A marine archaeology group surveys ancient wrecks from a ship. It needs a tethered underwater work vehicle (ROV) that a pilot flies from the surface. The vehicle films the site, clears silt from finds, and picks up pottery with one arm while the other steadies it. It parks in a launch cage, whose tether enters from above and carries power and one optical fibre.

Dives last several hours in salt water, among sharp debris and loose rope. If power fails, the vehicle must drift up, not sink, and neither arm may drop its load. On deck the electronics must be reachable without dismantling the vehicle. Loose finds are fragile, so the grip must be soft.

This is a premium product. Reliability and recovery of the vehicle count for more than purchase price, but tooling must suit the small volume.

| Need | Target or limit |
|---|---|
| Volume | 12 vehicles a year |
| Working depth | 1,500 m in seawater |
| Enclosure | IP68 |
| Mass in air | 500 kg at most |
| Parking space, arms partly folded | 2,900 long, 1,400 wide, 1,350 mm high |
| Supply at the tether | 500 V DC, 18 kW at most |
| Tether | 20 mm diameter |
| Speed through water | 2.5 knots ahead, 1.5 knots sideways |
| Arms | two, each with five movements, gripper included |
| Lift of each arm | 50 kg weight in water at full reach |
| Reach from the arm's swing axis to the grip | 750 mm at least |
| Gripper opening | 100 mm at least |
| Camera view | 50 degrees each way, sideways and up and down |
| Recovery | one 3.25 t bow shackle; snatch of three times the vehicle's weight |

**Design reasoning**

**What 1,500 m and 50 kg ask for**

Seawater at 1,500 m presses with 1,025 × 9.81 × 1,500 = 15.1 MPa, or 151 bar. Air-filled housings must carry that; oil-filled ones at sea pressure need not. So the main electronics, cameras, lamps and sensors stay dry. Thrusters, valves and the tether's junction box are filled with oil, which spring compensators hold about 0.7 bar above the sea. A dry thruster would put the full 151 bar across its rotating seal.

An arm's 50 kg is 490 N at its finger pads. Recovery at three times the weight sets the lifting path.

**Air on top, weight below**

The two electronics pods lie high, on the deck. The straight part of each displaces π/4 × 2.8² × 12.8 = 79 litres, which helps keep the vehicle upright. Below the deck that lift would act lower and the vehicle would right itself less. Pumps and ballast stand on the floor.

The frame is polypropylene sheet: 25 mm sides, 20 mm deck and floor. A welded metal frame would be stiffer, but it sinks and corrodes. Routed sheet needs no moulds at 12 a year. Because the plastic insulates, most aluminium units carry their own zinc anodes.

Foam blocks fill much of the remaining space, including sleeves round the pods. The balance assumes 0.40 kg/l and a grade that survives 151 bar; ordinary foam would crush.

**Six thrusters, four of them angled**

Each motor gives 14 N m at 1,400 rpm, or 2.05 kW. For a 240 mm ducted propeller the ideal static thrust is (4 × 1,025 × 0.045 × 2,050²)^⅓ = 920 N. I count on three quarters, 690 N.

Taking the drag coefficient as 1.2, 2.5 knots ahead needs 848 Pa × 1.55 m² × 1.2 = 1,580 N. Two thrusters ahead and two across would give only 1,380 N each way. Four set 38 degrees off the keel line give 4 × 690 × cos 38° = 2,175 N ahead and 1,700 N sideways, where 1.5 knots needs about 780 N. Ahead or sideways, two of the four run in reverse, so the real thrust is less than this. Two more work vertically.

The 6204 bearing locates the shaft and takes thrust both ways; the 6202 floats on a wave spring. A 6 mm cross pin drives the propeller. At 14 N m it carries 14 / 0.0178 = 790 N per shear face, or 28 MPa.

With 72 of each a year, ducts are machined from acetal and propellers sintered in PA12, rather than moulded. Housings are turned 6061 aluminium.

**Pods that carry the sea**

The pod tubes are 6061-T6, 280 mm outside with a 14 mm wall. Hoop stress in that wall is 15.1 × 280 / 28 = 151 MPa, against a yield of about 276; over the seats, where 11 mm is left, the tube leans on the spigots. A perfectly round, endless tube of this section would buckle at 2 × 69,000 / 0.89 × (14/266)³ = 22.6 MPa, or 226 bar.

Wound carbon tubes would be lighter, but need bonded metal ends and their own pressure qualification. Aluminium takes about 17 kg per tube, 67 kg for four, and stays an open choice while the mass is missed. Two O-rings seal each spigot, and the radial screws stand on a larger step, so the rings never cross their holes.

**Arms moved by one cylinder type**

Electric joints would need large gearboxes at the shoulder. Three hydraulic cylinders per arm do it instead, with 32 mm bore, 16 mm rod and 100 mm stroke. At 160 bar they push 12.9 kN and pull 9.65 kN.

- **Shoulder:** the elbow stops 14 degrees short of straight, so the load hangs 740 mm out and asks 363 N m. The arm's own weight adds about 50. The cylinder pushes on a 66 mm lever and gives 848 N m with the arm level. At the raised stop the lever shrinks to 40 mm: 511 N m, against about 330.
- **Elbow:** the load asks 490 × 0.396 = 194 N m, and 210 with the forearm. Pulling on 48 mm at the nearly straight stop gives 463 N m. A 25 mm bore would give 223, leaving almost nothing for friction and back pressure.
- **Slew:** gravity acts only when the vehicle leans. At 6 degrees that is about 50 N m, against at least 383.
- **Wrist:** a 20 cc orbit motor is rated at 38 N m. It can roll a 50 kg find only if the weight lies within 77 mm of its axis.
- **Jaw:** the piston closes with 6.0 kN. Halved, and reduced by the 20:72 finger lever, this gives about 0.83 kN at each rubber pad. Holding 490 N then needs a friction coefficient of 0.30.

Pilot-operated checks lock the oil in the cylinders and jaws when power fails; the wrist motor may creep through its own leakage. Stainless pins run in water-lubricated laminate bushes. On each of the slew bushes, 120 mm apart, the load and the arm's weight put 479 / 0.12 = 4.0 kN, or 25 MPa; the slew cylinder adds its own force.

Four M10 bolts carry each arm through a polyethylene board into aluminium gussets behind it. Steel sleeves keep the bolts' preload off the plastic.

**Lifting from below the beams**

A stainless post rises from a foot that lies under two aluminium beams, so lifting presses the foot against them instead of pulling on its screws. At an estimated 606 kg, the snatch is 17.8 kN. If all of it hung from the beam ends, the 20 × 70 mm section at the tapped holes would see 210 MPa, below its yield of 276. The 24 mm lift pin, welded at both ends, sees 17,800 × 76 / 8 / 1,357 = 125 MPa.

**Seeing and clearing silt**

Two worm actuators of 20 N m pan and tilt the cameras. The cameras nearly balance about the tilt axis; the lamps and bar below it ask about 3 N m. The worms hold position unpowered.

A pump feeds either a jet or an eductor. The eductor draws silt through a tube on the port forearm, so no spoil passes the pump.

**Power, leads and hoses**

The tether passes a bell-mouthed fairlead, is gripped at the lift post and ends in the junction box. The port pod distributes power; the starboard pod holds control and fibre electronics. Connector shells are keyed by kind.

The hoses for elbow, wrist and jaw cross the shoulder near its axis; the shoulder cylinder's and the suction hose hang free. Camera leads have service loops for pan and tilt.

**Building and servicing**

Pumps and valves go on the floor. The deck receives the lift frame, pods, floats, thrusters and camera head, then is lowered onto it. Sides, arms, fairings and bumper follow.

The fairings are vacuum-formed ASA over one plug and lift off together after the side hooks are removed and eight latches opened. The guard that joins them rings the tether, so they are set aside still threaded on it. The foam sleeves are split along their length: once their webbing bands are unbuckled, the upper halves lift off. The bands are glued under the lower halves, whose tongues keep the upper ones from sliding along the tube. With its strap loosened and the latches folded down, three screws at its hub end, reached from above, free each pod tube to slide lengthwise. Further aft the sonar would stop the starboard bow tube, so it stands just behind the bumper, 11 mm clear of the tube when that has slid 370 mm.

**Check against the brief**

- **Volume:** suited to 12 a year; not costed.
- **Depth and IP68:** to be tested. I plan a 190 bar proof. The hub's connector holes are estimated at 220 MPa at depth, so their edges would just reach yield in that proof. The hub first needs a smaller bore, for a thicker wall there.
- **Mass:** missed. The estimate is 606 kg against 500, largely from aluminium pods and the foam that carries them. With the drop weight below and its foam it comes to about 700 kg: can the buyer's ship and cage take that?
- **Size:** met, at about 2,640 × 1,270 × 1,220 mm with the arms partly folded, against 2,900 × 1,400 × 1,350. Room inside the limits must still be found for the drop weight's foam, 34 / 0.40 = 85 litres.
- **Supply:** met. Everything at full load would draw 36.3 A, or 18.2 kW, so the control board trims the thrusters to keep the total under 36 A: 36 × 500 = 18.0 kW.
- **Tether:** the 20 mm size fits, but the fairlead bends it to 75 mm radius at its centre, which is tight: its maker must confirm that radius under load, or the bell mouth must grow.
- **Speed:** to be tested, with tether drag and the weaker reverse thrust included. The thrusts above are static, so the loss at speed must be worked out first. If thrust ahead falls short, the four must turn nearer the keel line; sideways has some to spare.
- **Arms:** five movements, met. Lift is to be tested: the joint torque suffices by calculation, but the grip relies on friction, and restrictors that lower loads gently also slow a loaded lift.
- **Reach:** met, at 840 mm against 750.
- **Opening:** met, with 103 mm at the pads' middle, against 100, and 124 mm at their tips. Fingers 8 mm shorter would grip an eighth harder, but open only 93 mm at the pads' middle, so a 100 mm find could not sit fully in the grip. On a round 100 mm find the pads lean 32 degrees outward and squeeze it out unless friction reaches tan 32° = 0.62, twice what the lift counts on. The fingers need hooked tips or a parallel linkage, which must be tried.
- **Camera view:** met, at 60 degrees each way against 50.
- **Recovery:** to be tested. The beams and pin hold by calculation, and still would at 700 kg, with 210 × 700 / 606 = 243 MPa in the beams and 144 in the pin; the welds and the plastic sides need a load test. The post is drawn for the 3.25 t bow shackle, which sees 3 × 606 = 1,818 kg, or 2,100 at 700 kg.
- **Hours in salt water, debris and rope:** not shown. The anodes' life and the converter's heat must be worked out. Rope can enter the ducts, and debris can cut the free hoses; grilles and hose guards aren't in the model yet.
- **Access on deck:** met. Whole foam sleeves would stay round the bow electronics when the tubes slide off, and cover part of the inner modules at the stern; with the upper halves lifted off, the trays lie open from above. A tube bares its tray after 455 − 85 = 370 mm, and the bow ones have more: the port one 408 mm before it meets the bumper, the starboard one about 390 mm before it meets the sonar's cage.
- **Holding a load without power:** to be tested, since it depends on leakage past the checks and relief valves, the jaw's swivel seals and the wrist motor. If they slip, the jaw needs an accumulator behind its check, and the wrist a brake.
- **Drifting up:** to be tested with empty jaws, where only about 2 kg of lift is expected; missed while an arm holds a find heavier than that. A lead weight, released when power fails and pinned on deck, must shed 50 − 2 + 5 = 53 kg in water for one loaded arm, while the other only steadies; the 5 kg are there so that it still rises if the 2 kg prove wrong. That takes 58 kg of lead and 34 kg of foam to carry it, or 92 kg in air.

Swimming free, the vehicle cannot use the arms' full rating. At full reach 50 kg tips it with about 870 N m, while its buoyancy rights it with at most 713. Such lifts need the frame on the bottom and the vertical thrusters pushing down; will that do for the buyer?

It is also expected to hang 6 degrees bow down with both arms out, so foam must move forward. Backing sends the bow thrusters' jets over the cameras; if silt then blinds them, the stern pair must back alone. The jaw has no separate force limit, so the soft grip is missed: thin pottery still depends on the pilot. A reducing valve set from the surface must cap its closing pressure, at a value found by gripping test pots. It has to act ahead of the pilot check, and its place in the manifold and the channel that drives it must still be worked out.

**To do next**

1. Work out the drop weight with its release and foam, and the jaws' reducing valves. The model below has none of these yet, nor the hub's smaller bore, fingers that hold a round 100 mm find, grilles or hose guards.
2. Rework mass, snatch and balance, with the drop weight on and off.
3. Hold release for these, and for the buyer's answers on mass and on heavy lifts from the bottom.

design.py (build123d, millimetres) builds the pieces and their assembly, and ends with product, the parts list, where each made piece names the folder of its shop programs. Its other words: bodies: what moves as one, the first standing still; joins: how the copies of a body hold; joints: a tree, each at 0 in the pose drawn; stops: copies that meet at the end of a range; loops: pins that close a linkage; cables: drawn only; order: each copy with the way it comes from, and how far; show: about six seconds of the product at work; yearly: how many are made in a year; spec: the ratings, loads, sizes and flows of such a product; drives: what moves each axis; tools: tool points with their payload; balances: it walks, flies, swims or balances. Part 1 of 5:

FILE: design.py
"""Seaeye Panther XT: a tethered work ROV with six thrusters and two five-function hydraulic arms.

+x is port, -y is forward, z is up; the side frames stand on z = 0.
"""
import functools
import math
from collections import defaultdict, namedtuple

from build123d import *


# ---------------------------------------------------------------- sizes: frame
LENGTH, WIDTH, HEIGHT = 1750, 1060, 1217
BOW, STERN = -LENGTH / 2, LENGTH / 2
SIDE_T, SIDE_H, SIDE_ROUND = 25, 1030, 5
OUTER = WIDTH / 2
INNER = OUTER - SIDE_T
PLATE_T = 20                                    # deck and floor
DECK, FLOOR = 825, 65                           # their upper faces
CEILING, KEEL = DECK - PLATE_T, FLOOR - PLATE_T  # their lower faces
MID = -60                                       # the lift point and the side frames' post
POST_W = 140
BEAM_T, BEAM_H = 20, 70
BEAM_Z = CEILING - BEAM_H / 2
BEAM_Y = (MID - 195, MID + 195)
STERN_BEAM_Y = 845
BEAM_SCREW_X = (-450, -230, 230, 450)
SILL_Y = (BOW + BEAM_T / 2, MID, STERN - BEAM_T / 2)
SILL_SCREW_X = (-330, 0, 330)
DECK_WINDOW_Y = (275, 420)                      # water flows past the aft cans
DECK_SCREW_Y = [-805 + 117 * i for i in range(15)]
FLOOR_SCREW_Y = [-830 + 45 * i for i in range(4)] + [-480, -200, 200, 480, 765]
SPARE_HOLES = ((-770, 115), (-770, 157))        # for tooling, in the bow pillar
HEADER_AT, HEADER, HEADER_SCREW_Y = (-91, 185), (25, 60, 160), (-21, 21)   # inside the starboard post; but for its screws
PANEL_Z, PANEL_DEPTH = (848, 945), 10
PANEL_Y = ((-790, BEAM_Y[0] - 40), (BEAM_Y[0] + 40, BEAM_Y[1] - 40), (BEAM_Y[1] + 40, 790))
RIB_X, RIB_T, RIB_H = 184, 20, 115
RIB_SCREW_Y = (-830, -400, 200, 780)
SHELF_Y, SHELF_Z, SHELF_T = 790, 245, 12
SHELF_SCREW_Y = (-40, 40)
CHANNEL, SPINE_T, SPINE_H = 158, 12, 225        # the channel between the two fairings
SPINE_Y = (-800, 540)
SPINE_SCREW_Y = (-750, -450, 40, 330, 500)
LIFT_BOX, LIFT_FOOT_H, LIFT_WALL = 80, 60, 4
LIFT_HEAD, LIFT_TOP = (160, 120, 12), 1190
LIFT_BOLT_X, LIFT_OVERHANG = 22, 5
LIFT_NOTCH, LIFT_SLOT = (56, 85), (44, 70)      # a 3.25 t bow shackle goes round the lift pin through these
LIFT_PIN_D, LIFT_PIN_Z = 24, 1152
FAIRLEAD_D, FAIRLEAD_SPIGOT, FAIRLEAD_PCD = 122, 66, 100
FAIRLEAD_R, FAIRLEAD_DEPTH = 65, 42             # the bell's flare, and its spigot's length
TETHER_D, TETHER_X, LUG_Z, LUG_T = 20, -105, 1020, 16
STAY, STAY_WALL, STAY_SLEEVE = 40, 3, 14
STAY_Y, STAY_BOLT_Y = (-1215, -560), (-840, -720, -600)
BUMPER_D, BUMPER_Y = 30, -1190
BOARD_X, BOARD_Z, BOARD_T, BOARD_SLEEVE = (360, 635), (5, 440), 40, 16
BOARD_SLOT = (-55, 30, 170, 226)                # for the hoses
BOARD_SCREWS = ((OUTER - SIDE_T / 2, 95), (420, KEEL / 2))

# ---------------------------------------------------------------- sizes: fairings, floats
LOBE_X, LOBE_Y, LOBE_R, LOBE_L = 335, 22, 163, 1624
LOBE_WALL, LOBE_DRAFT, LOBE_CROWN = 3.5, 3, 138
LOBE_END = LOBE_L / 2 - LOBE_R                  # from the middle to each dome's axis
SEAT_T, SEAT_SCREWS = 15, ((-60, 100), (60, 100))
GUARD_W, GUARD_T, GUARD_Y = 60, 12, (-680, 600)
LOBE_Z, LOBE_TOP = DECK + SEAT_T, HEIGHT - GUARD_T
GUARD_BOLT_Y = (-540, MID, 460)
VENT_D, VENT_Y = 20, 635                        # lets the air out of a fairing
LATCH_TURNS, LATCH_H, LATCH_FOOT = {-1: (-50, 50), 1: (-35, 35)}, 105, 24   # at the bow and at the stern
HOOK_W, HOOK_T, HOOK_R, HOOK_LEAN, HOOK_TOP, HOOK_SCREW_Z = 30, 6, 10, 15, 1108, (850, 900)
HOOK_BAR_Z = 1030
FLOAT_W = 2 * CHANNEL - 2
BOW_FLOAT = dict(length=320, height=340, edge=70, y=-650)
STERN_FLOAT = dict(length=330, height=270, edge=100, y=685)
FLOAT_INSERT_X = (-90, 90)
WAIST_GAP, WAIST_L, WAIST_T, WAIST_SLABS, WAIST_INSERT_Y = 62, 156, 85, 4, 100   # a float each side of the lift post
CHIN_T, CHIN_Y, CHIN_X = 100, -860, (172, 500)
CHIN_L, CHEEK_L = 370, 585
CHEEK_SCREWS = ((335, -835), (335, -540))
CLEAT_AT = (15, 1075)
CAGE_AT, CAGE_D, CAGE_H, CAGE_FLOOR = (-500, -1128), 150, 105, 12   # clear of the starboard bow can when it is slid off its tray
CAGE_BOLTS = ((-50, -15), (-50, 15))
SONAR_AT, SONAR_D, SONAR_L, SONAR_HEAD, SONAR_PCD = (26, 8), 76, 170, (48, 160), 62

# ---------------------------------------------------------------- sizes: pods
POD_D, POD_WALL, POD_SEAT, POD_MOUTH, POD_Z = 280, 14, 258, 262, 1005
HUB_D, HUB_HALF, HUB_BORE, HUB_SPIGOT, SPIGOT_STEP = 290, 85, 224, 40, 15
CAN_L, CAN_SCREW, CAN_SCREW_TURNS = 555, 8, (30, 90, 150)   # all reached from above
POD_RINGS = (24.5, 33)
POD_PORTS = [(x, z) for z in (60, 20, -20, -60) for x in (-38, 0, 38)]
THRUSTER_PORTS, LAMP_PORTS, FEED_PORT, LINK_PORTS = (0, 1, 2, 9, 10, 11), (4, 5, 7, 8), 3, (6, 8)
VALVE_PORTS, FIBRE_PORT, SENSOR_PORT, DEPTH_PORT = (10, 7), 5, 9, 11
PORT_SPOT, PORT_SEAT, ANODE_SEAT = 32, {0: 144, 38: 135.5}, 143.5   # each spot face's distance from the axis
CRADLE_AT, CRADLE_T, CRADLE_H, CRADLE_SCREW_X = 606, 30, 110, (-80, 80)
CHOCK_AT, CHOCK_H, CHOCK_SCREW_X = HUB_HALF + 0.5 + CRADLE_T / 2, 60, (-110, 110)
STRAP_T, STRAP_SCREW = 2, 115
SLEEVE_T, SLEEVE_SLABS = 95, (5, 1)             # the floats round each fore and each aft can
SLEEVE_BAND = 25, 0.8                           # the webbing that holds a sleeve's halves together
SLEEVE_TONGUE, TONGUE_PLAY = (20, 30), 0.25     # half its width, and its height over the split
CHOCKS = (CHOCK_AT, -CHOCK_AT, -CHOCK_AT - CRADLE_T - SLEEVE_T - 0.5)
POD_EARTH, POD_PROBE = (0, 119), (0, -117)
TRAY_T, TRAY_R, TRAY_W, TRAY_L, TRAY_Y = 4, 6, 200, 330, -41
TRAY_SCREWS = ((-90, -77), (90, -77))
TRAY_SLOTS = (95, 245)
CARD, CARD_HOLES, CARD_T, SPACER_H = (150, 120), (138, 108), 1.6, 8
ISOLATOR_FEET = [(x, y) for x in (-50, 50) for y in (-35, 35)]

# ---------------------------------------------------------------- sizes: thrusters
THRUST_ANGLE, THRUST_X, THRUST_Z, THRUST_Y = 38, 265, 545, (-500, 660)
DUCT_D, DUCT_L, DUCT_Z, PROP_D, PROP_PITCH = 280, 105, -14, 240, 210
STRUTS, STRUT_W, STRUT_T = 6, 8, 14
MOTOR_D, MOTOR_BORE, MOTOR_TAIL, NOSE_T = 116, 98, -240, 12
NOSE_SCREWS = [(53.5, 15 + 90 * i) for i in range(4)]
NOSE_BONDS = [(53.5, 150 + 180 * i) for i in range(2)]   # these bear on the nose itself
STACK_Z, ROTOR_D = (-147, -42), 62
FRONT_BEARING_Z, REAR_BEARING_Z = -24, -173
RETAINER_T, RETAINER_SCREWS, WAVE_GAP = 3, [(28, 60 + 120 * i) for i in range(3)], 2
TRACK_BORE, TRACK_D, TRACK_Z = 18, 25, (-7, 15)   # the sleeve on which the seal runs
DRIVER_D, DRIVER_Z = 96, -186
DRIVER_SCREWS = [(43.5, 90 + 120 * i) for i in range(3)]
LEAD_HOLE, REAR_WALL_Z, HOUSING_EARTH = (0, -33), -180, (18, -29)
OIL_PORT, BLEED_PORT, CAP_EARTH, CAP_ANODE = (0, -27), (36, 0), (0, 24), (-35, 0)
CAP_FACE, CAP_FLOOR, CAP_RING, NOSE_RING = MOTOR_TAIL - NOSE_T, -236, -233.5, -18.5
NOSE_BLEED = (MOTOR_D / 2 - 0.6, 0, -7)
PHASE_HOLES, HALL_X = [(7.5 + 25 * i, 8) for i in (-1, 0, 1)], 43
PROP_Z, PROP_PIN_D, PROP_PIN_Z, PROP_SEAT = (16, 68), 6, 22, 60
SADDLE_L, SADDLE_W, SADDLE_H, SADDLE_AT, SLIT = 88, 50, 68, -130, 3
SADDLE_R, SADDLE_EARS, SADDLE_PINCH = 64, 23, 74
SADDLE_BOLTS = [(a, b) for a in (-34, 34) for b in (-14, 14)]
POST_L, POST_ROUND, POST_SCREWS, POST_ANODE_Z = 60, 8, (-20, 20), 720
POST_SLEEVE, ARM_SLEEVE, SLEEVE_FLANGE = 20, 24, (8, 3)   # a flange is so much wider, and so thick
SADDLE_STOP = 3                                 # so far a set screw reaches into the housing

# ---------------------------------------------------------------- sizes: arms
ARM_X, ARM_Y, ARM_Z = 465, -1000, 390           # the slew axis at the shoulder's height
YOKE_L, UPPER_L, FORE_L = 100, 350, 125
POSE = {"port": (4, 38, 62), "starboard": (2, 48, 105)}   # slewed inboard, raised, folded
LEVER, ANCHOR = 66, 285                         # each cylinder's triangle
SHUT, STROKE, OIL_BAR, RELIEF_BAR = 235, 100, 160, 210
BORE_D, ROD_D, BARREL_D, EYE_T, EYE_R = 32, 16, 48, 20, 16
BARREL_FLOOR, BARREL_END, ROD_END = 32, 183, 196
BARREL_PORTS = (38, 156)
PIN_D, BUSH_D, BUSH_FLANGE, SLOT_W = 16, 20, 1.8, 20.4
BUSH_GRIP, BUSH_SWELL = 0.08, 0.15              # a bore closes so much as its bush is pressed in, and at most so much as it soaks
WRIST_W, ARM_T = 60, 10
FORE_W = WRIST_W + 2 * ARM_T
UPPER_IN = FORE_W + 4
UPPER_W = UPPER_IN + 2 * ARM_T
YOKE_Z, YOKE_R, EAR_H, EAR_SLOT = (-100, 30), 24, 50, 18
SLEW_Z = sum(YOKE_Z) / 2
LUG_GAP, BRACKET_LUG, BRACKET_W, BRACKET_T = YOKE_Z[1] - YOKE_Z[0] + 4, 20, 60, 18
BRACKET_BACK = BOW - BOARD_T - ARM_Y
GUSSET_T, GUSSET_SCREW_Y = 20, (-785, -735, -685)
GUSSET_Z = (UPPER_IN + GUSSET_T) / 2
BASE_BOLT_Y = 20
CLEVIS_BOLTS, CLEVIS_DEPTH = ((-28, -14), (-28, 14)), 19
SLEW_SKEW, LIFT_SKEW, ELBOW_SKEW = 8, -8, 171   # where the anchors lie
SLEW_LEVER, LIFT_LEVER, ELBOW_LEVER = 90, -88, 148   # where the levers point
WRIST_L, WRIST_SQUARE, WRIST_PORTS, WRIST_RINGS = 125, 50, (61, 95), (51, 78, 105)
WRIST_BOLTS, WRIST_DOWELS = ((35, -20), (35, 20)), (10, 40)
TOOL_SCREWS, TOOL_Y, TOOL_Z, SUCTION_D, JET_D, JET_Z = (82, 118), 84, 29, 25, 10, 53
MOTOR_BOLTS = [(x, y) for x in (-22, 22) for y in (-22, 22)]
HEAD_Z, HEAD_T, HEAD_BOLTS = 138, 12, [(x, y) for x in (-23, 23) for y in (-9, 9)]
JAW_BORE, JAW_ROD, JAW_STROKE = 25, 12, 14
CROSS_Z, CROSS_X, CROSS_W, LINK_L, LINK_T = 151, 6.8, 24, 18, 8   # the links point at the gland, so that a side load on the jaw hardly bends the rod
ROD_PIN_D, ROD_PIN_Z = 5, 156.5                 # ties the crosshead to the jaw's rod
FINGER_PIVOT, FINGER_PIN, FINGER_W, FINGER_TIP, PAD_T, PAD_L = (30, 198), (10, 191), 40, 288, 3, 34
CROSS_PIN = CROSS_X, FINGER_PIN[1] - math.sqrt(LINK_L ** 2 - (FINGER_PIN[0] - CROSS_X) ** 2)
PIVOT_D, FINGER_BUSH_D = 8, 12                  # a finger turns on its dowel in two bushes

# ---------------------------------------------------------------- sizes: camera head, lamps, hydraulics
PAN_Y, TILT_Z, PAN = -790, 495, 10
ACTUATOR_D, ACTUATOR_L, OUTPUT_T = 80, 130, 8
ACTUATOR_BOLTS = [(x, y) for x in (-20, 20) for y in (-20, 20)]
OUTPUT_BOLTS = [(x, y) for x in (-14, 14) for y in (-14, 14)]
CAMERA_X, CLAMP_W, CLAMP_T, CLAMP_BOLT_Z = -34, 60, 50, (-98, 122)
STILL_D, STILL_Z, PILOT_D, PILOT_Z, CAMERA_FRONT = 104, 60, 70, -48, -105
TILT_PLATE_T, HANGER_T, HANGER_R = 12, 8, 14
BAR_Z, BAR_Y, BAR_W, BAR_T, BAR_LAMP_X, BAR_SCREW_Y = -118, -50, 40, 10, (-275, 215), (-61, -39)
LAMP_D, LAMP_L, LAMP_PIVOT, LAMP_FLAT = 76, 80, -55, 37
LAMP_AT, LAMP_BRACKET_T, LAMP_BRACKET_R, LAMP_SCREW_Z = (410, -775, 595), 5, 8, (500, 528)
PACK_X, PACK_Y, MANIFOLD = 93, -700, (124, 240, 72)
VALVE_Y, VALVE_X, CHECK_X, RELIEF_X = [40 * i for i in range(-2, 3)], -22, 9, 35.5
SHOULDER, ELBOW, WRIST, JAW, SLEW = range(5)    # the stations, from the bow
PORT_Z = {port: MANIFOLD[2] - depth for port, depth in ((4, 15.5), (3, 29), (2, 43.5), (1, 60.5))}   # of a cavity's four ports
OUTLETS = ((-3.5, PORT_Z[4]), (3.5, PORT_Z[1]))   # beside their station, and their height
GALLERIES = ((VALVE_X, PORT_Z[1]), (VALVE_X - 24, PORT_Z[3]))   # T and P
PACK_SCREWS, PACK_FEET, PACK_ANODE = [(x, y) for x in (-55.5, 55.5) for y in (-100, -20, 20, 100)], ((10, -100), (10, 100)), (30, 36)
JUNCTION, JUNCTION_WALL, JUNCTION_LID = (298, 152, 90), 22, 15
JUNCTION_SCREWS = [(48 * i - 120, y) for i in range(6) for y in (-68, 68)] + [(x, y) for x in (-141, 141) for y in (-24, 24)]
JUNCTION_HANGERS, JUNCTION_PORTS = (-62, 62), (-32, 32)
PUMP_AT, PUMP_FEET = (0, 470), [(x, y) for x in (-100, 100) for y in (-130, 130)]
JET_PUMP_AT, JET_PUMP_FEET = (340, 250), [(x, y) for x in (-75, 75) for y in (-70, 70)]
COMPENSATOR_X, COMPENSATOR_D, COMPENSATOR_H = 235, 116, 68
BAND_AT, BAND_W, BAND_FOOT, BAND_SCREWS = (-25, 25), 16, 4, (-69, 69)
BALLAST_T, BALLAST = 25, {(-340, 805): 2}   # plates in each stack
COMPASS_AT = (0, 750)
ANODE_AT, ANODE_SCREWS = (340, -10), (-40, 40)  # on each beam
GUSSET_ANODE, YOKE_ANODE_X, UPPER_ANODE, FORE_ANODE, BARREL_ANODE_Z, LAMP_ANODE = (-170, 5), 12, (75, -5), (FORE_L + 25, 0), 27, (0, 25)

# ---------------------------------------------------------------- materials and finishes
AL, AL_SHEET, SS, POM, LAMINATE = "aluminium 6061-T6", "aluminium 5052-H32", "stainless steel 316", "acetal (POM)", "phenolic laminate"
WHITE, YELLOW, BLACK, RED = "#f0f0ea plastic", "#f2b705 plastic", "black plastic", "#a8202a plastic"
BRIGHT, STEEL, HARD_BLACK, HARD_GREY = "aluminium", "stainless steel", "#1b1c1f anodised aluminium", "#70747a anodised aluminium"

X, Y, Z, O = Vector(1, 0, 0), Vector(0, 1, 0), Vector(0, 0, 1), Vector(0, 0, 0)
BASE = (Align.CENTER, Align.CENTER, Align.MIN)
DOWEL_GRIP = 0.02                               # a dowel's hole is reamed so much under
K5, H7, BOND = 0.01, 0.01, 0.04                 # a bearing's seats on the shaft and in the housing are so much over, a bonded seat so much under
PITCH = {3: 0.5, 4: 0.7, 5: 0.8, 6: 1, 8: 1.25, 10: 1.5, 12: 1.75}
CLEAR = {3: 3.4, 4: 4.5, 5: 5.5, 6: 6.6, 8: 9, 10: 11, 12: 13.5}

# ================================================================ features
Bore = namedtuple("Bore", "kind d depth at way pitch through")
pieces, bores, pending = {}, {}, []


def polar(radius, degrees):
    return radius * math.cos(math.radians(degrees)), radius * math.sin(math.radians(degrees))


def corners(points):
    """Lines (a, b) and arcs (a, m, b) round a polygon; a corner's third number rounds it, or chamfers it if negative."""
    marks = []
    for before, corner, after in zip(points[-1:] + points[:-1], points, points[1:] + points[:1]):
        p, size = Vector(corner[:2]), corner[2] if len(corner) > 2 else 0
        u, v = (Vector(before[:2]) - p).normalized(), (Vector(after[:2]) - p).normalized()
        half = math.acos(max(-1, min(1, u.dot(v)))) / 2
        if size > 0:
            leg = size / math.tan(half)
            marks.append((p + u * leg, p + (u + v).normalized() * (size / math.sin(half) - size), p + v * leg))
        else:
            marks.append((p - u * size, p - v * size))
    runs = [run for mark, after in zip(marks, marks[1:] + marks[:1]) for run in (mark, (mark[-1], after[0]))]
    return [run for run in runs if (run[0] - run[-1]).length > 1e-6]


def outline(points, plane=Plane.XY):
    """A sketch of one polygon with rounded or chamfered corners."""
    edges = [Edge.make_line(*run) if len(run) == 2 else Edge.make_three_point_arc(*run) for run in corners(list(points))]
    face = Face(Wire(edges))
    return plane * (face if face.normal_at().Z > 0 else -face)


def upright(turn):
    """The XZ plane, turned about Z."""
    return Plane(Rot(0, 0, turn) * Plane.XZ.location)


def oblong(x0, x1, y0, y1, r=0):
    return [(x0, y0, r), (x1, y0, r), (x1, y1, r), (x0, y1, r)]


def hull(*circles):
    """The corners of a band stretched anticlockwise round circles (x, y, r)."""
    normals = []
    for (x0, y0, r0), (x1, y1, r1) in zip(circles, circles[1:] + circles[:1]):
        normals.append(math.degrees(math.atan2(y1 - y0, x1 - x0) - math.acos((r0 - r1) / math.hypot(x1 - x0, y1 - y0))))
    points = []
    for (x, y, r), start, end in zip(circles, normals[-1:] + normals[:-1], normals):
        sweep = (end - start) % 360
        count = math.ceil(sweep / 125)
        for k in range(count):
            dx, dy = polar(r / math.cos(math.radians(sweep / count / 2)), start + sweep * (k + 0.5) / count)
            points.append((x + dx, y + dy, r))
    return points


def lathe(profile, mode=Mode.ADD):
    """Revolves (diameter, z, corner) points about Z."""
    revolve(outline([(d / 2, *rest) for d, *rest in profile], Plane.XZ), Axis.Z, mode=mode)


def slab(points, start, end, plane=Plane.XY, mode=Mode.ADD):
    """Extrudes an outline between two offsets of a plane."""
    extrude(outline(points, plane.offset(start)), end - start, dir=plane.z_dir, mode=mode)


def rod(d, length, at=O, way=Z, mode=Mode.ADD):
    add(Solid.make_cylinder(d / 2, length, Plane(Vector(at), z_dir=way)), mode=mode)


def groove(d, root, z, width, up=1):
    """The four profile points of a groove centred on z."""
    return [(d, z - up * width / 2), (root, z - up * width / 2), (root, z + up * width / 2), (d, z + up * width / 2)]


def relief(d, z):
    """The four profile points, falling, of a ramped recess in a bore: seals pass the port at z without touching its edge."""
    return [(d, z + 6.5), (d + 1, z + 5), (d + 1, z - 5), (d, z - 6.5)]


def holes(kind, d, depth, way, spots, pitch=0, through=True):
    cutters = []
    for spot in map(Vector, spots):
        pending.append(Bore(kind, d, depth, spot, way, pitch, through))
        cutters.append(Solid.make_cylinder(d / 2, depth, Plane(spot, z_dir=way)))
        floor = Plane(spot + way * depth, z_dir=way)
        if kind == "tap" and not through:
            cutters.append(Solid.make_cylinder(tap_drill(d, pitch) / 2, 2 * pitch, floor))
        if kind == "ream" and not through:
            cutters.append(Solid.make_cylinder(d / 2 - 0.15, 0.5, floor))
        if kind == "drill" and not through:
            cutters.append(Solid.make_cone(d / 2, 0, 0.3 * d, floor))
    add(cutters, mode=Mode.SUBTRACT)


def tap_drill(d, pitch):
    return round(d - pitch + 0.001, 1)


def drill(d, depth, way, spots, through=True):
    holes("drill", d, depth, way, spots, through=through)


def ream(d, depth, way, spots, through=True):
    holes("ream", d, depth, way, spots, through=through)


def tap(d, depth, way, spots, pitch=None, through=False):
    holes("tap", d, depth, way, spots, pitch or PITCH[d], through)


def spot_face(d, depth, way, spots):
    holes("flat", d, depth, way, spots, through=False)


def lead_in(d, wide, way, spots):
    """A chamfer of 30 degrees that leads a seal into a bore."""
    deep = wide / math.tan(math.radians(30))
    pending.extend(Bore("lead", d, deep, Vector(spot), way, 0, False) for spot in spots)
    add([Solid.make_cone(d / 2 + wide, d / 2, deep, Plane(Vector(spot), z_dir=way)) for spot in spots], mode=Mode.SUBTRACT)


def boss_seat(d, thread_d, way, spots):
    """The cone of 15 degrees in which an SAE J1926 port takes its O-ring."""
    deep = (d - thread_d) / 2 / math.tan(math.radians(15))
    pending.extend(Bore("boss", d, deep, Vector(spot), way, 0, False) for spot in spots)
    add([Solid.make_cone(d / 2, thread_d / 2, deep, Plane(Vector(spot), z_dir=way)) for spot in spots], mode=Mode.SUBTRACT)


def hexagon(flats):
    return [polar(flats / math.sqrt(3), 60 * i) for i in range(6)]


def thread(d, pitch, z0, z1, male=True):
    """Notes a thread on the piece's own axis."""
    pending.append(Bore("male" if male else "female", d, abs(z1 - z0), Vector(0, 0, z0), Z if z1 > z0 else -Z, pitch, False))


def piece(name, **entry):
    """Enters a make_ function in the parts list, with the holes and threads that it cuts."""
    def enter(make):
        @functools.cache
        @functools.wraps(make)
        def once():
            pending.clear()
            part = make()
            bores[make.__name__] = list(pending)
            threads = [{"male": b.kind == "male", "d": b.d, "pitch": b.pitch, "from": tuple(b.at), "to": tuple(b.at + b.way * b.depth)} for b in pending if b.pitch]
            entry.update({"threads": threads} if threads else {})
            return part
        pieces[name] = entry
        return once
    return enter


def made(name, material, finish, **more):
    return piece(name, folder=name.lower().replace(" ", "_"), material=material, finish=finish, **more)


def bought(name, what, material, finish, grams, **more):
    return piece(name, bought=what, material=material, finish=finish, grams=grams, **more)


# ================================================================ standard parts: the screws are A4 stainless, and go into metal with thread locker
CAP = {3: 5.5, 4: 7, 5: 8.5, 6: 10, 8: 13, 10: 16, 12: 18}
BUTTON = {5: (9.5, 2.75), 6: (10.5, 3.3), 8: (14, 4.4)}
WASHER = {5: (10, 1), 6: (12, 1.6), 8: (16, 1.6), 12: (24, 2.5)}
SERRATED = {5: (9, 0.6), 6: (10, 0.7)}
HEX = {4: (7, 2.8)}
KEY = {3: 2.5, 4: 3, 5: 4, 6: 5, 8: 6, 10: 8, 12: 10}
NUT = {5: (8, 4.7, 6.2), 6: (10, 5.2, 7), 12: (18, 10.8, 14.4)}
BEARINGS = {"6204": (20, 47, 14), "6202": (15, 35, 11)}
# Polyurethane seals by their housings: bore, outside, width
SEALS = {"Piston seal 32": ("double-acting piston seal ISO 7425-1, 400 bar", 24.5, 32, 3.2), "Piston seal 25": ("double-acting piston seal ISO 7425-1, 400 bar", 17.5, 25, 3.2),
         "Rod seal 16": ("energised step rod seal ISO 7425-2, 400 bar", 16, 20.9, 2.2), "Rod seal 12": ("energised step rod seal ISO 7425-2, 400 bar", 12, 16.9, 2.2),
         "Wiper 16": ("rod wiper", 16, 22, 4), "Wiper 12": ("rod wiper", 12, 18, 4), "Rotary seal 35": ("double-acting swivel seal ISO 7425-2, 350 bar, 0.2 m/s", 35, 42.5, 3.2)}
WIPER_MOUTH = 2.5                               # ISO 6195: the wall outside a wiper is so much wider than the rod


def standard(name, what, material=SS, finish=STEEL, **more):
    pieces.setdefault(name, dict(bought=what, material=material, finish=finish, **more))
    return name


@functools.cache
def make_cap_screw(d, length):
    with BuildPart() as part:
        lathe([(0, -length), (d, -length, -min(0.12 * d, 0.6)), (d, 0), (CAP[d], 0), (CAP[d], d, -0.08 * d), (0, d)])
        extrude(Plane.XY.offset(d) * Face(Wire.make_polygon([polar(KEY[d] / math.sqrt(3), 60 * i) for i in range(6)])), 0.55 * d, dir=-Z, mode=Mode.SUBTRACT)
    return part.part


@functools.cache
def make_washer_screw(d, length):
    """ISO 10644: a cap screw with a captive washer, for plastics."""
    outside, thick = WASHER[d]
    with BuildPart() as part:
        add(Pos(0, 0, thick) * make_cap_screw(d, length))
        rod(outside, thick)
    return part.part


@functools.cache
def make_button_screw(d, length):
    head, high = BUTTON[d]
    with BuildPart() as part:
        lathe([(0, -length), (d, -length, -0.6), (d, 0), (head, 0), (head, 0.15 * high), (0.9 * head, 0.4 * high), (0.5 * head, high), (0, high)])
        extrude(Plane.XY.offset(high) * Face(Wire.make_polygon([polar(0.35 * d, 60 * i) for i in range(6)])), 0.6 * high, dir=-Z, mode=Mode.SUBTRACT)
    return part.part


@functools.cache
def make_bond_screw(d, length):
    """A button screw with a captive serrated washer. Its seat and its thread are masked from the anodising, so it joins two pieces electrically."""
    outside, thick = SERRATED[d]
    with BuildPart() as part:
        add(Pos(0, 0, thick) * make_button_screw(d, length))
        rod(outside, thick)
    return part.part


@functools.cache
def make_hex_screw(d, length):
    flats, high = HEX[d]
    with BuildPart() as part:
        lathe([(0, -length), (d, -length, -0.12 * d), (d, 0), (0, 0)])
        slab(hexagon(flats), 0, high)
    return part.part


@functools.cache
def make_lock_nut(d):
    flats, high, top = NUT[d]
    with BuildPart() as part:
        slab([polar(flats / math.sqrt(3), 60 * i) for i in range(6)], 0, high)
        lathe([(0, high), (0.94 * flats, high), (0.8 * flats, top), (0, top)])
        rod(d, top, mode=Mode.SUBTRACT)
    return part.part


@functools.cache
def make_ring(bore, outside, high):
    with BuildPart() as part:
        lathe([(bore, 0), (outside, 0), (outside, high), (bore, high)])
    return part.part


@functools.cache
def make_o_ring(bore, cord):
    with BuildPart() as part:
        Torus((bore + cord) / 2, cord / 2)
    return part.part


@functools.cache
def make_seal(name):
    """As moulded: its lips stand proud of the housing, and a wiper's looks out through the gland's mouth."""
    _, bore, outside, wide = SEALS[name]
    lip, half = 0.15 * (outside - bore) / 2, wide / 2 - 0.2
    scraper = [(bore + WIPER_MOUTH - 0.4, half), (bore + 0.8, wide - 0.2), (bore, wide - 0.2)] * name.startswith("Wiper")
    with BuildPart() as part:
        lathe([(bore + lip, -half), (outside - lip, -half), (outside + lip, 0), (outside - lip, half), *scraper, (bore + lip, half), (bore - lip, 0)])
    return part.part


def seal_groove(name, d, z, up=-1):
    """The profile points of a seal's groove in the face of diameter d."""
    _, bore, outside, wide = SEALS[name]
    return groove(d, bore if name.startswith("Piston") else outside, z, wide, up)


def wiper_groove(name, d, z, face):
    """The profile points, falling, from a gland's face to its bore d behind the wiper."""
    mouth, (_, outer), *rest = SEALS[name][1] + WIPER_MOUTH, *seal_groove(name, d, z)
    return [(mouth, face), (mouth, outer), *rest]


@functools.cache
def make_dowel(d, length):
    with BuildPart() as part:
        lathe([(0, 0), (d, 0, -0.1 * d), (d, length, -0.1 * d), (0, length)])
    return part.part


def make_bearing_ring(size, outer):
    bore, outside, wide = BEARINGS[size]
    race, ball = bore + 0.32 * (outside - bore), 0.15 * (outside - bore)
    low, high = (race + 0.2, outside) if outer else (bore, race)
    with BuildPart() as part:
        lathe([(low, 0), (high, 0), (high, wide), (low, wide)])
        with Locations((0, 0, wide / 2)):
            Torus(race / 2 + ball - 0.5, ball - 0.1 * outer, mode=Mode.ADD if outer else Mode.SUBTRACT)
    return part.part


@functools.cache
def make_e_clip():
    """DIN 6799, for a groove of 12."""
    with BuildPart() as part:
        lathe([(12, 0), (23, 0), (23, 1.3), (12, 1.3)])
        slab(oblong(0, 12, -5.2, 5.2), 0, 1.3, mode=Mode.SUBTRACT)
    return part.part


def connector(shell):
    """Each kind has a shell and key of its own, so that no lead fits a socket of another kind."""
    with BuildPart() as part:
        slab([polar(12.5, 60 * i) for i in range(6)], 0, 8)
        lathe([(0, -12), (16, -12, -1), (16, 8), (shell, 8), (shell, 32), (13, 50), (0, 50)])
        thread(16, 1.5, 0, -12)
    return part.part


WET_MATE = "wet-mate bulkhead connector M16x1.5, keyed, 300 bar, with its O-ring and the lead's moulded plug"


@bought("Lamp connector", f"{WET_MATE}; 2 contacts, 48 V 10 A", "rubber CR", "black rubber", 55)
def make_lamp_connector():
    return connector(16.5)


@bought("Bulkhead connector", f"{WET_MATE}; 12 contacts, 24 V 5 A: supply, motor, video, data and sensing each have their own", "rubber CR", "black rubber", 60)
def make_bulkhead_connector():
    return connector(18)


@bought("Valve connector", f"{WET_MATE}; 13 contacts, 48 V 5 A", "rubber CR", "black rubber", 60)
def make_valve_connector():
    return connector(19.5)


@bought("Fibre connector", "dry-mate hybrid optical bulkhead connector M16x1.5, one single-mode fibre and six 3 A contacts, keyed, 300 bar, with its O-ring and the lead's plug", SS, STEEL, 110)
def make_fibre_connector():
    return connector(21)


@bought("Pump connector", f"{WET_MATE}; 3 contacts, 1000 V 20 A, earth first", "rubber CR", "black rubber", 65)
def make_pump_connector():
    return connector(22.5)


@bought("Power connector", f"{WET_MATE}; 6 contacts for a thruster, 1000 V 20 A, earth first", "rubber CR", "black rubber", 70)
def make_power_connector():
    return connector(24)


@bought("Link connector", f"{WET_MATE}; 8 contacts, 24 V, 48 V and the bus, 10 A", "rubber CR", "black rubber", 75)
def make_link_connector():
    return connector(26)


@bought("Feed connector", f"{WET_MATE}; 5 contacts, 1000 V 20 A, two a pole, earth first", "rubber CR", "black rubber", 80)
def make_feed_connector():
    return connector(28)


# The frame is plastic and the arms' bushes insulate, so each aluminium unit has an anode of its own, in a thread that is masked from the anodising
@bought("Disc anode", "zinc anode 32 x 20 on a stud M8", "zinc", "zinc", 115)
def make_disc_anode():
    return turned([(0, -8), (8, -8, -0.6), (8, 0), (32, 0), (32, 20, 5), (0, 20)], (8, 1.25, 0, -8))


@bought("Button anode", "zinc anode 16 x 10 on a stud M5", "zinc", "zinc", 15)
def make_button_anode():
    return turned([(0, -6), (5, -6, -0.5), (5, 0), (16, 0), (16, 10, 3), (0, 10)], (5, 0.8, 0, -6))


LUG_BARREL, LUG_TAB = (8, 9), 1.2                # where an earth lug's barrel ends, and its thickness under the screw


@bought("Earth lug", "flag ring terminal M4 with a toothed lock washer", "copper", "nickel", 2)
def make_earth_lug():
    out, high = LUG_BARREL
    with BuildPart() as part:
        slab(hull((0, 0, 4), (out, 0, 2.5)), 0, LUG_TAB)
        rod(4.5, high, (out, 0, 0))
        drill(4.3, LUG_TAB, Z, [O])
    return part.part


@bought("Hose elbow", "swivel hose elbow M10x1, 250 bar, with its seal", SS, STEEL, 22)
def make_hose_elbow():
    with BuildPart() as part:
        lathe([(0, -6), (10, -6, -0.6), (10, 0), (14, 0), (14, 15, -1.5), (0, 15)])
        rod(9, 17, (0, 0, 9), X)
        rod(4, 15, (0, 0, -6), mode=Mode.SUBTRACT)
        rod(4, 19, (-2, 0, 9), X, mode=Mode.SUBTRACT)
        thread(10, 1, 0, -6)
    return part.part


@bought("Hose nipple", "straight hose fitting M10x1, 250 bar, with its seal", SS, STEEL, 14)
def make_hose_nipple():
    with BuildPart() as part:
        slab([polar(7.5, 60 * i) for i in range(6)], 0, 6)
        lathe([(0, -6), (10, -6, -0.6), (10, 0), (9, 0), (9, 18), (0, 18)])
        rod(4, 24, (0, 0, -6), mode=Mode.SUBTRACT)
        thread(10, 1, 0, -6)
    return part.part


# ================================================================ hydraulic cylinder: z from the base pin, pins along y, ports on +x
RING_W = 3.2                                    # groove for an O-ring of 2.5, 2 deep
PISTON_Z = BARREL_FLOOR + 8
PISTON_RING, GLAND_RING, ROD_GUIDE, ROD_SEAL, ROD_WIPER = PISTON_Z + 7, 165.7, 164, 177, 188
GLAND_BORE, GUIDE_D, GUIDE_W, PISTON_FLATS = ROD_D + 0.3, 19.1, 5.6, 17
GLAND_Z = PISTON_Z + 18 + STROKE
BARREL = [(0, -EYE_R), (BARREL_D, -EYE_R), (BARREL_D, BARREL_END, -1), (36, BARREL_END), (36, 173.5), (36.6, 173.5), (36.6, 170.5),
          (33.4, 170.5), (BORE_D, 168.5), *relief(BORE_D, BARREL_PORTS[1]), (BORE_D, BARREL_FLOOR), (0, BARREL_FLOOR)]
GLAND = [(GLAND_BORE, GLAND_Z, -0.5), (24, GLAND_Z), (24, 162), (31.9, 162, -0.5), *groove(31.9, 28, GLAND_RING, RING_W), (31.9, 172), (36, 172, -1), (36, 180),
         (33.6, 180), (33.6, BARREL_END), (BARREL_D, BARREL_END), (BARREL_D, 192, -1), *wiper_groove("Wiper 16", GLAND_BORE, ROD_WIPER, 192),
         *seal_groove("Rod seal 16", GLAND_BORE, ROD_SEAL), *groove(GLAND_BORE, GUIDE_D, ROD_GUIDE, GUIDE_W, -1)]
PISTON_FLOOR, PISTON_THREAD_END = BARREL_FLOOR + 3.5, PISTON_Z - 2
PISTON = [(0, BARREL_FLOOR), (20, BARREL_FLOOR, -0.5), (20, PISTON_Z), (31.9, PISTON_Z, -0.5), *seal_groove("Piston seal 32", 31.9, PISTON_RING, 1), (31.9, PISTON_Z + 18, -0.5),
          (12, PISTON_Z + 18), (12, PISTON_THREAD_END), (10.8, PISTON_THREAD_END), (10.8, PISTON_FLOOR), (0, PISTON_FLOOR)]
PISTON_ROD = [(0, PISTON_Z), (12, PISTON_Z, -1), (12, PISTON_Z + 15), (10.2, PISTON_Z + 15), (10.2, PISTON_Z + 18), (ROD_D, PISTON_Z + 18, -0.5),
              (ROD_D, ROD_END, -0.8), (10.2, ROD_END), (10.2, ROD_END + 3), (12, ROD_END + 3), (12, ROD_END + 15, -1), (0, ROD_END + 15)]


@made("Cylinder barrel", AL, HARD_BLACK)
def make_cylinder_barrel():
    with BuildPart() as part:
        lathe(BARREL)
        thread(36, 1.5, BARREL_END, 173.5, male=False)
        slab([(-25, 200), *tongue(), (25, 200)], -25, 25, Plane.XZ, Mode.INTERSECT)
        for side in (-1, 1):
            slab(oblong(-25, 25, -20, 22), side * EYE_T / 2, side * 25, Plane.XZ, Mode.SUBTRACT)
        ream(BUSH_D, EYE_T, -Y, [(0, EYE_T / 2, 0)])
        spot_face(15, 1.2, -X, [(BARREL_D / 2, 0, z) for z in BARREL_PORTS])
        tap(10, 8, -X, [(BARREL_D / 2 - 1.2, 0, z) for z in BARREL_PORTS], pitch=1, through=True)
        tap(5, 7.5, X, [(-BARREL_D / 2, 0, BARREL_ANODE_Z)])
    return part.part


def tongue():
    """The barrel's eye, flaring to the full width at its shoulder."""
    flare = 18
    foot, top = EYE_R * math.tan(math.radians(45 - flare / 2)), (25 - EYE_R / math.cos(math.radians(flare))) / math.tan(math.radians(flare))
    return [(-25, top), (-foot, -EYE_R, EYE_R), (foot, -EYE_R, EYE_R), (25, top)]


@made("Cylinder gland", AL, HARD_GREY)
def make_cylinder_gland():
    with BuildPart() as part:
        lathe(GLAND)
        thread(36, 1.5, 172, 180)
        drill(4, 5, -Z, [(x, 0, 192) for x in (-17, 17)], through=False)   # for a pin spanner
    return part.part


@made("Piston", "phosphor bronze", "bronze")
def make_piston():
    """Its thread is blind, so no oil passes along it. Held by its flats, it is tightened against the rod's eye, with thread locker."""
    with BuildPart() as part:
        lathe(PISTON)
        thread(12, 1.25, PISTON_Z + 18, PISTON_THREAD_END, male=False)
        for side in (-1, 1):
            slab(oblong(-10, 10, side * PISTON_FLATS / 2, side * 12), BARREL_FLOOR, PISTON_Z, mode=Mode.SUBTRACT)
    return part.part


@bought("Guide ring", "split PTFE rod guide ring ISO 10766, 16 x 19.1 x 5.6", "PTFE", "#6b5a48 plastic", 1, flexible=True)
def make_guide_ring():
    half = GUIDE_W / 2 - 0.1
    with BuildPart() as part:
        lathe([(ROD_D + 0.06, -half), (GUIDE_D, -half), (GUIDE_D, half), (ROD_D + 0.06, half)])
        slab(oblong(0, GUIDE_D, -0.75, 0.75), -half, half, mode=Mode.SUBTRACT)
    return part.part


@made("Piston rod", SS, "chrome")
def make_piston_rod():
    with BuildPart() as part:
        lathe(PISTON_ROD)
        thread(12, 1.25, PISTON_Z, PISTON_Z + 15)
        thread(12, 1.25, ROD_END + 15, ROD_END + 3)
    return part.part


@made("Rod eye", SS, STEEL)
def make_rod_eye():
    shank = SHUT - ROD_END
    with BuildPart() as part:
        slab(hull((0, 0, EYE_R), (-shank + 2, 9, 2), (-shank + 2, -9, 2)), -EYE_T / 2, EYE_T / 2)
        ream(BUSH_D, EYE_T, -Z, [(0, 0, EYE_T / 2)])
        tap(12, 18, X, [(-shank, 0, 0)], pitch=1.25)
    return part.part


# ================================================================ arm: x along each link, z along its pins
BUSH_SEAT, BUSH_BORE = BUSH_D + BUSH_GRIP, PIN_D + BUSH_GRIP + BUSH_SWELL   # pressed in, it has 0.21 of play on its pin; swollen by 2 %, 0.13
EYE_BUSH = [(BUSH_BORE, 0, -0.4), (BUSH_SEAT, 0, -0.5), (BUSH_SEAT, EYE_T, -0.5), (BUSH_BORE, EYE_T, -0.4)]
FLANGED_BUSH = [(BUSH_BORE, -ARM_T, -0.4), (BUSH_SEAT, -ARM_T, -0.5), (BUSH_SEAT, 0), (32, 0), (32, BUSH_FLANGE), (BUSH_BORE, BUSH_FLANGE, -0.4)]
PIN_GRIPS = dict(long=UPPER_W, short=FORE_W, ear=EAR_H, slew=LUG_GAP + 2 * BRACKET_LUG, anchor=UPPER_IN + 2 * GUSSET_T)
LIFT_PIN = tuple(Vector(YOKE_L, 0) + Vector(polar(LEVER, LIFT_LEVER)))[:2]                      # on the yoke
LIFT_ANCHOR = polar(ANCHOR, LIFT_SKEW), 252                                                 # on the upper arm: pin, and the way its clevis opens
ELBOW_ANCHOR = tuple(Vector(UPPER_L, 0) + Vector(polar(ANCHOR, ELBOW_SKEW)))[:2], 30
TAIL_PIN = polar(LEVER, ELBOW_LEVER), 250                                                   # on the forearm
SLEW_ANCHOR = polar(ANCHOR, 180 - SLEW_SKEW), 0


def clevis_bolts(pin, opens):
    return [tuple(Vector(pin) + Vector(bolt).rotate(Axis.Z, opens))[:2] for bolt in CLEVIS_BOLTS]


def pin_profile(grip):
    """A headed pin of 16 e8, from cold-drawn bar, with a groove for a DIN 6799 clip."""
    d = PIN_D - 0.06
    return [(0, -grip - 5), (d, -grip - 5, -1), *groove(d, 12, -grip - 0.95, 1.5), (d, 0), (24, 0), (24, 4, -0.8), (0, 4)]


def slew_pin_profile():
    """Headless, so that it can be ground; a clip at each end."""
    d, grip = PIN_D - 0.06, PIN_GRIPS["slew"]
    return [*pin_profile(grip)[:6], *groove(d, 12, 0.95, 1.5), (d, 5, -1), (0, 5)]


def turned(profile, *threads):
    with BuildPart() as part:
        lathe(profile)
        for size in threads:
            thread(*size)
    return part.part


@made("Eye bush", LAMINATE, BLACK)
def make_eye_bush():
    return turned(EYE_BUSH)


@made("Flanged bush", LAMINATE, BLACK)
def make_flanged_bush():
    return turned(FLANGED_BUSH)


@made("Long pin", SS, STEEL)
def make_long_pin():
    return turned(pin_profile(PIN_GRIPS["long"]))


@made("Short pin", SS, STEEL)
def make_short_pin():
    return turned(pin_profile(PIN_GRIPS["short"]))


@made("Ear pin", SS, STEEL)
def make_ear_pin():
    return turned(pin_profile(PIN_GRIPS["ear"]))


@made("Slew pin", SS, STEEL)
def make_slew_pin():
    return turned(slew_pin_profile())


@made("Anchor pin", SS, STEEL)
def make_anchor_pin():
    return turned(pin_profile(PIN_GRIPS["anchor"]))


def clevis(width):
    """A spacer between two plates, slotted for a cylinder's eye; it opens toward +x."""
    with BuildPart() as part:
        slab(hull((0, 0, EYE_R), *[(x, y, 10) for x, y in CLEVIS_BOLTS[::-1]]), -width / 2, width / 2)
        slab(oblong(-CLEVIS_DEPTH, 30, -30, 30), -SLOT_W / 2, SLOT_W / 2, mode=Mode.SUBTRACT)
        for side in (-1, 1):
            tap(8, 18, -side * Z, [(x, y, side * width / 2) for x, y in CLEVIS_BOLTS])
        ream(PIN_D, width, -Z, [(0, 0, width / 2)])
    return part.part


@made("Clevis block", AL, HARD_BLACK)
def make_clevis_block():
    return clevis(UPPER_IN)


@made("Tail block", AL, HARD_GREY)
def make_tail_block():
    return clevis(WRIST_W)


@made("Arm gusset", AL, HARD_BLACK)
def make_arm_gusset():
    """In the arm's plan, +y inboard."""
    front, outer = ARM_Y - BOW, ARM_X - INNER
    (x, y), _ = SLEW_ANCHOR
    with BuildPart() as part:
        slab([(front, outer), (front, 38, 10), (x, y + 30, 25), (x - 58, y + 30, 15), (x - 58, outer)], -GUSSET_T / 2, GUSSET_T / 2)
        ream(PIN_D, GUSSET_T, -Z, [(x, y, GUSSET_T / 2)])
        drill(CLEAR[8], GUSSET_T, -Z, [(*bolt, GUSSET_T / 2) for bolt in clevis_bolts(*SLEW_ANCHOR)])
        tap(10, 25, -X, [(front, side * BASE_BOLT_Y, 0) for side in (-1, 1)])
        tap(10, 25, Y, [(ARM_Y - y, outer, 0) for y in GUSSET_SCREW_Y])
        tap(5, GUSSET_T, -Z, [(*GUSSET_ANODE, GUSSET_T / 2)], through=True)
    return part.part


@made("Slew bracket", AL, HARD_BLACK)
def make_slew_bracket():
    half, face, nose = LUG_GAP / 2 + BRACKET_LUG, -BRACKET_BACK + BRACKET_T, BRACKET_W / 2
    with BuildPart() as part:
        slab([(-BRACKET_BACK, -nose), (nose, -nose, nose), (nose, nose, nose), (-BRACKET_BACK, nose)], -half, half)
        slab(oblong(face, 60, -LUG_GAP / 2, LUG_GAP / 2, 6.5), -40, 40, Plane.XZ, Mode.SUBTRACT)
        drill(CLEAR[10], BRACKET_T, X, [(-BRACKET_BACK, y, z) for y in (-BASE_BOLT_Y, BASE_BOLT_Y) for z in (-GUSSET_Z, GUSSET_Z)])
        ream(PIN_D, 2 * half, -Z, [(0, 0, half)])
    return part.part

def yoke(ear):
    """Turns on the slew pin and forks for the shoulder; ear is the side of the slew cylinder's lever."""
    low, high = YOKE_Z
    flank = [(-YOKE_R, YOKE_R, YOKE_R), (36, YOKE_R, 12), (70, FORE_W / 2, 20), (140, FORE_W / 2)]
    plan = flank + [(x, -y, *r) for x, y, *r in flank[::-1]]
    with BuildPart() as part:
        slab(plan, low, high)
        side = hull((-40, low + 5, 5), (20, low + 5, 5), (*LIFT_PIN, 20), (YOKE_L, 0, 26), (20, high - 5, 5), (-40, high - 5, 5))
        slab(side, -50, 50, Plane.XZ, Mode.INTERSECT)
        lever = [(-YOKE_R, 0), (-YOKE_R, LEVER + 18, 18), (18, LEVER + 18, 18), (18, YOKE_R, 11), (30, YOKE_R), (30, 0)]
        slab([(x, ear * y, *r) for x, y, *r in lever], SLEW_Z - EAR_H / 2, SLEW_Z + EAR_H / 2)
        slab(oblong(-50, 40, SLEW_Z - SLOT_W / 2, SLEW_Z + SLOT_W / 2, 9), -ear * EAR_SLOT, -ear * 90, Plane.XZ, Mode.SUBTRACT)
        slab(oblong(YOKE_L - 17, 140, -SLOT_W / 2, SLOT_W / 2), low, high, mode=Mode.SUBTRACT)
        for way, z in ((-Z, high), (Z, low)):
            ream(BUSH_D, ARM_T + 2, way, [(0, 0, z)], through=False)
        drill(17, high - low, -Z, [(0, 0, high)])
        ream(PIN_D, EAR_H, -Z, [(0, ear * LEVER, SLEW_Z + EAR_H / 2)])
        ream(BUSH_D, FORE_W, -Y, [(YOKE_L, FORE_W / 2, 0)])
        ream(PIN_D, FORE_W, -Y, [(LIFT_PIN[0], FORE_W / 2, LIFT_PIN[1])])
        tap(5, 8, ear * Y, [(YOKE_ANODE_X, -ear * YOKE_R, SLEW_Z)])
    return part.part


@made("Port yoke", AL, HARD_BLACK)
def make_port_yoke():
    return yoke(-1)


@made("Starboard yoke", AL, HARD_BLACK)
def make_starboard_yoke():
    return yoke(1)


@made("Upper arm plate", AL, HARD_BLACK)
def make_upper_arm_plate():
    with BuildPart() as part:
        slab(hull((0, 0, 25), (*LIFT_ANCHOR[0], 20), (UPPER_L, 0, 25), (*ELBOW_ANCHOR[0], 20), (*clevis_bolts(*ELBOW_ANCHOR)[1], 14)), 0, ARM_T)
        slab(hull((105, 12, 14), (235, -4, 14)), 0, ARM_T, mode=Mode.SUBTRACT)
        ream(PIN_D, ARM_T, -Z, [(*pin, ARM_T) for pin in ((0, 0), (UPPER_L, 0), LIFT_ANCHOR[0], ELBOW_ANCHOR[0])])
        drill(CLEAR[8], ARM_T, -Z, [(*bolt, ARM_T) for anchor in (LIFT_ANCHOR, ELBOW_ANCHOR) for bolt in clevis_bolts(*anchor)])
        tap(5, ARM_T, -Z, [(*UPPER_ANODE, ARM_T)], through=True)
    return part.part


@made("Forearm plate", AL, BRIGHT)
def make_forearm_plate():
    end, bolts = FORE_L + WRIST_SQUARE, clevis_bolts(*TAIL_PIN)
    with BuildPart() as part:
        slab(hull((0, 0, 23), (end - 5, -25, 5), (end - 5, 25, 5), (*bolts[0], 12), (*TAIL_PIN[0], 18)), 0, ARM_T)
        ream(BUSH_D, ARM_T, -Z, [(0, 0, ARM_T)])
        ream(PIN_D, ARM_T, -Z, [(*TAIL_PIN[0], ARM_T)])
        ream(8.1, ARM_T, -Z, [(FORE_L + s, 0, ARM_T) for s in WRIST_DOWELS])   # the dowels take the shear if the screws slip
        drill(CLEAR[8], ARM_T, -Z, [(*bolt, ARM_T) for bolt in bolts + [(FORE_L + s, z) for s, z in WRIST_BOLTS]])
        tap(6, ARM_T, -Z, [(s, 0, ARM_T) for s in TOOL_SCREWS], through=True)
        tap(5, ARM_T, -Z, [(*FORE_ANODE, ARM_T)], through=True)
    return part.part


# ================================================================ wrist and jaw: z from the housing's rear face
SWIVEL_BORE, SPINDLE_D, TAIL_D = 35.4, 34.94, 24.94
FRONT_BUSH, REAR_BUSH = (35, 41, 50, 16), (25, 31, 36, 14)   # bore, seat, flange, length
REAR_BUSH_Z = 12
JAW_RING, JAW_GLAND_RING, JAW_SEAL, JAW_WIPER, JAW_FLANGE = 71, 107, 129, 138, 32
WRIST_HOUSING = [(37, 0, -0.5), (80, 0, -0.5), (80, WRIST_SQUARE), (WRIST_W, WRIST_SQUARE), (WRIST_W, WRIST_L, -1),
                 (FRONT_BUSH[1], WRIST_L, -0.5), (FRONT_BUSH[1], WRIST_L - FRONT_BUSH[3] - 0.5), (SWIVEL_BORE, WRIST_L - FRONT_BUSH[3] - 0.5, -0.5),
                 *seal_groove("Rotary seal 35", SWIVEL_BORE, WRIST_RINGS[2]), *relief(SWIVEL_BORE, WRIST_PORTS[1]), *seal_groove("Rotary seal 35", SWIVEL_BORE, WRIST_RINGS[1]),
                 *relief(SWIVEL_BORE, WRIST_PORTS[0]), *seal_groove("Rotary seal 35", SWIVEL_BORE, WRIST_RINGS[0]),
                 (SWIVEL_BORE, REAR_BUSH_Z + REAR_BUSH[3]), (REAR_BUSH[1], REAR_BUSH_Z + REAR_BUSH[3]), (REAR_BUSH[1], REAR_BUSH_Z, -0.5), (37, REAR_BUSH_Z)]
SPINDLE = [(0, 28), (14, 28), (14, 6), (TAIL_D, 6, -0.5), *groove(TAIL_D, 23.9, 9.25, 1.3), (TAIL_D, 28), (32, 28), (SPINDLE_D, 32),
           *[point for z in WRIST_PORTS for point in ((SPINDLE_D, z - 4.5), (33.5, z - 2.5), (33.5, z + 2.5), (SPINDLE_D, z + 4.5))], (SPINDLE_D, WRIST_L + 2),
           (WRIST_W, WRIST_L + 2, -0.5), (WRIST_W, HEAD_Z, -0.5), (JAW_BORE + 2, HEAD_Z), (JAW_BORE, HEAD_Z - 2.5), *relief(JAW_BORE, WRIST_PORTS[1]), (JAW_BORE, 58), (0, 58)]
JAW_GLAND_Z, JAW_LAND = 64 + 14 + JAW_STROKE, JAW_BORE - 0.1
JAW_GLAND = [(12.1, JAW_GLAND_Z, -0.5), (17, JAW_GLAND_Z), (17, 99), (JAW_LAND, 99, -0.5), *groove(JAW_LAND, 21, JAW_GLAND_RING, RING_W), (JAW_LAND, HEAD_Z), (JAW_FLANGE, HEAD_Z),
             (JAW_FLANGE, HEAD_Z + 4, -0.5), *wiper_groove("Wiper 12", 12.1, JAW_WIPER, HEAD_Z + 4), *seal_groove("Rod seal 12", 12.1, JAW_SEAL)]
JAW_PISTON = [(0, 58.5), (12, 58.5, -0.5), (12, 64), (JAW_LAND, 64, -0.5), *seal_groove("Piston seal 25", JAW_LAND, JAW_RING, 1), (JAW_LAND, 78, -0.5), (JAW_ROD, 78),
              (JAW_ROD, CROSS_Z + 10.5, -0.8), (0, CROSS_Z + 10.5)]


def wrist_bush(bore, seat, flange, length):
    """Water-lubricated, like the arm's; the flange takes the thrust. Pressed in, it has 0.21 of play; swollen by 2 %, 0.09."""
    bore, seat = bore + BUSH_GRIP + BUSH_SWELL, seat + BUSH_GRIP
    return [(bore, -length, -0.5), (seat, -length, -0.5), (seat, 0), (flange, 0), (flange, BUSH_FLANGE), (bore, BUSH_FLANGE, -0.4)]


SPINDLE_HEX = 14.2                              # loose on the motor's shaft, which so takes no side load
ORBIT_PORTS = (-72, -52)
ORBIT_MOTOR = "hydraulic orbit motor 20 cc for 175 bar, 44 N m at 160 bar, 14 hex shaft"


@made("Wrist housing", AL, HARD_GREY)
def make_wrist_housing():
    half = WRIST_W / 2
    with BuildPart() as part:
        lathe(WRIST_HOUSING)
        slab(oblong(-half, half, -half, half), 0, WRIST_L, mode=Mode.INTERSECT)
        tap(5, 12, Z, [(x, y, 0) for x, y in MOTOR_BOLTS])
        for side in (-1, 1):
            tap(8, 12, -side * Y, [(z, side * half, s) for s, z in WRIST_BOLTS])
            ream(8 - DOWEL_GRIP, 8, -side * Y, [(0, side * half, s) for s in WRIST_DOWELS], through=False)
        spot_face(15, 1.2, -X, [(half, 0, z) for z in WRIST_PORTS])
        tap(10, 12.5, -X, [(half - 1.2, 0, z) for z in WRIST_PORTS], pitch=1, through=True)
        drill(3, 12, -X, [(half, 0, 7)])   # floods and drains the room behind the seals
    return part.part


@made("Front wrist bush", LAMINATE, BLACK)
def make_front_wrist_bush():
    return turned(wrist_bush(*FRONT_BUSH))


@made("Rear wrist bush", LAMINATE, BLACK)
def make_rear_wrist_bush():
    return turned(wrist_bush(*REAR_BUSH))


@bought("Wrist motor", ORBIT_MOTOR, SS, STEEL, 950)
def make_wrist_motor():
    with BuildPart() as part:
        lathe([(0, -85), (48, -85, -2), (48, 0), (36.95, 0), (36.95, 4, -0.5), (16.1, 4), (16.1, -40), (0, -40)])
        slab(oblong(-29, 29, -29, 29, 7), -8, 0)
        rod(16.1, 8, (0, 0, -8), mode=Mode.SUBTRACT)
        drill(CLEAR[5], 8, Z, [(x, y, -8) for x, y in MOTOR_BOLTS])
        spot_face(16, 1.4, X, [(-24, 0, z) for z in ORBIT_PORTS])
        tap(10, 8, X, [(-22.6, 0, z) for z in ORBIT_PORTS], pitch=1)
    return part.part


@bought("Wrist motor shaft", ORBIT_MOTOR, SS, STEEL, 90)
def make_wrist_motor_shaft():
    with BuildPart() as part:
        rod(16, 46, (0, 0, -40))
        slab([polar(13.9 / math.sqrt(3), 60 * i) for i in range(6)], 6, 21)
    return part.part


@made("Wrist spindle", SS, STEEL)
def make_wrist_spindle():
    with BuildPart() as part:
        lathe(SPINDLE)
        slab(hexagon(SPINDLE_HEX), 6, 23, mode=Mode.SUBTRACT)
        drill(3, 5.5, -X, [(16.75, 0, z) for z in WRIST_PORTS])
        tap(5, 11, -Z, [(x, y, HEAD_Z) for x, y in HEAD_BOLTS], through=True)
    return part.part


def circlip(bore, outside):
    with BuildPart() as part:
        lathe([(bore, 0), (outside, 0), (outside, 1.2), (bore, 1.2)])
        slab(oblong(0, 20, -1.5, 1.5), 0, 1.2, mode=Mode.SUBTRACT)
    return part.part


@bought("Spindle circlip", "circlip DIN 471 25x1.2", SS, STEEL, 2, flexible=True)
def make_spindle_circlip():
    return circlip(23.9, 28.6)


@made("Jaw gland", "phosphor bronze", "bronze")
def make_jaw_gland():
    return turned(JAW_GLAND)
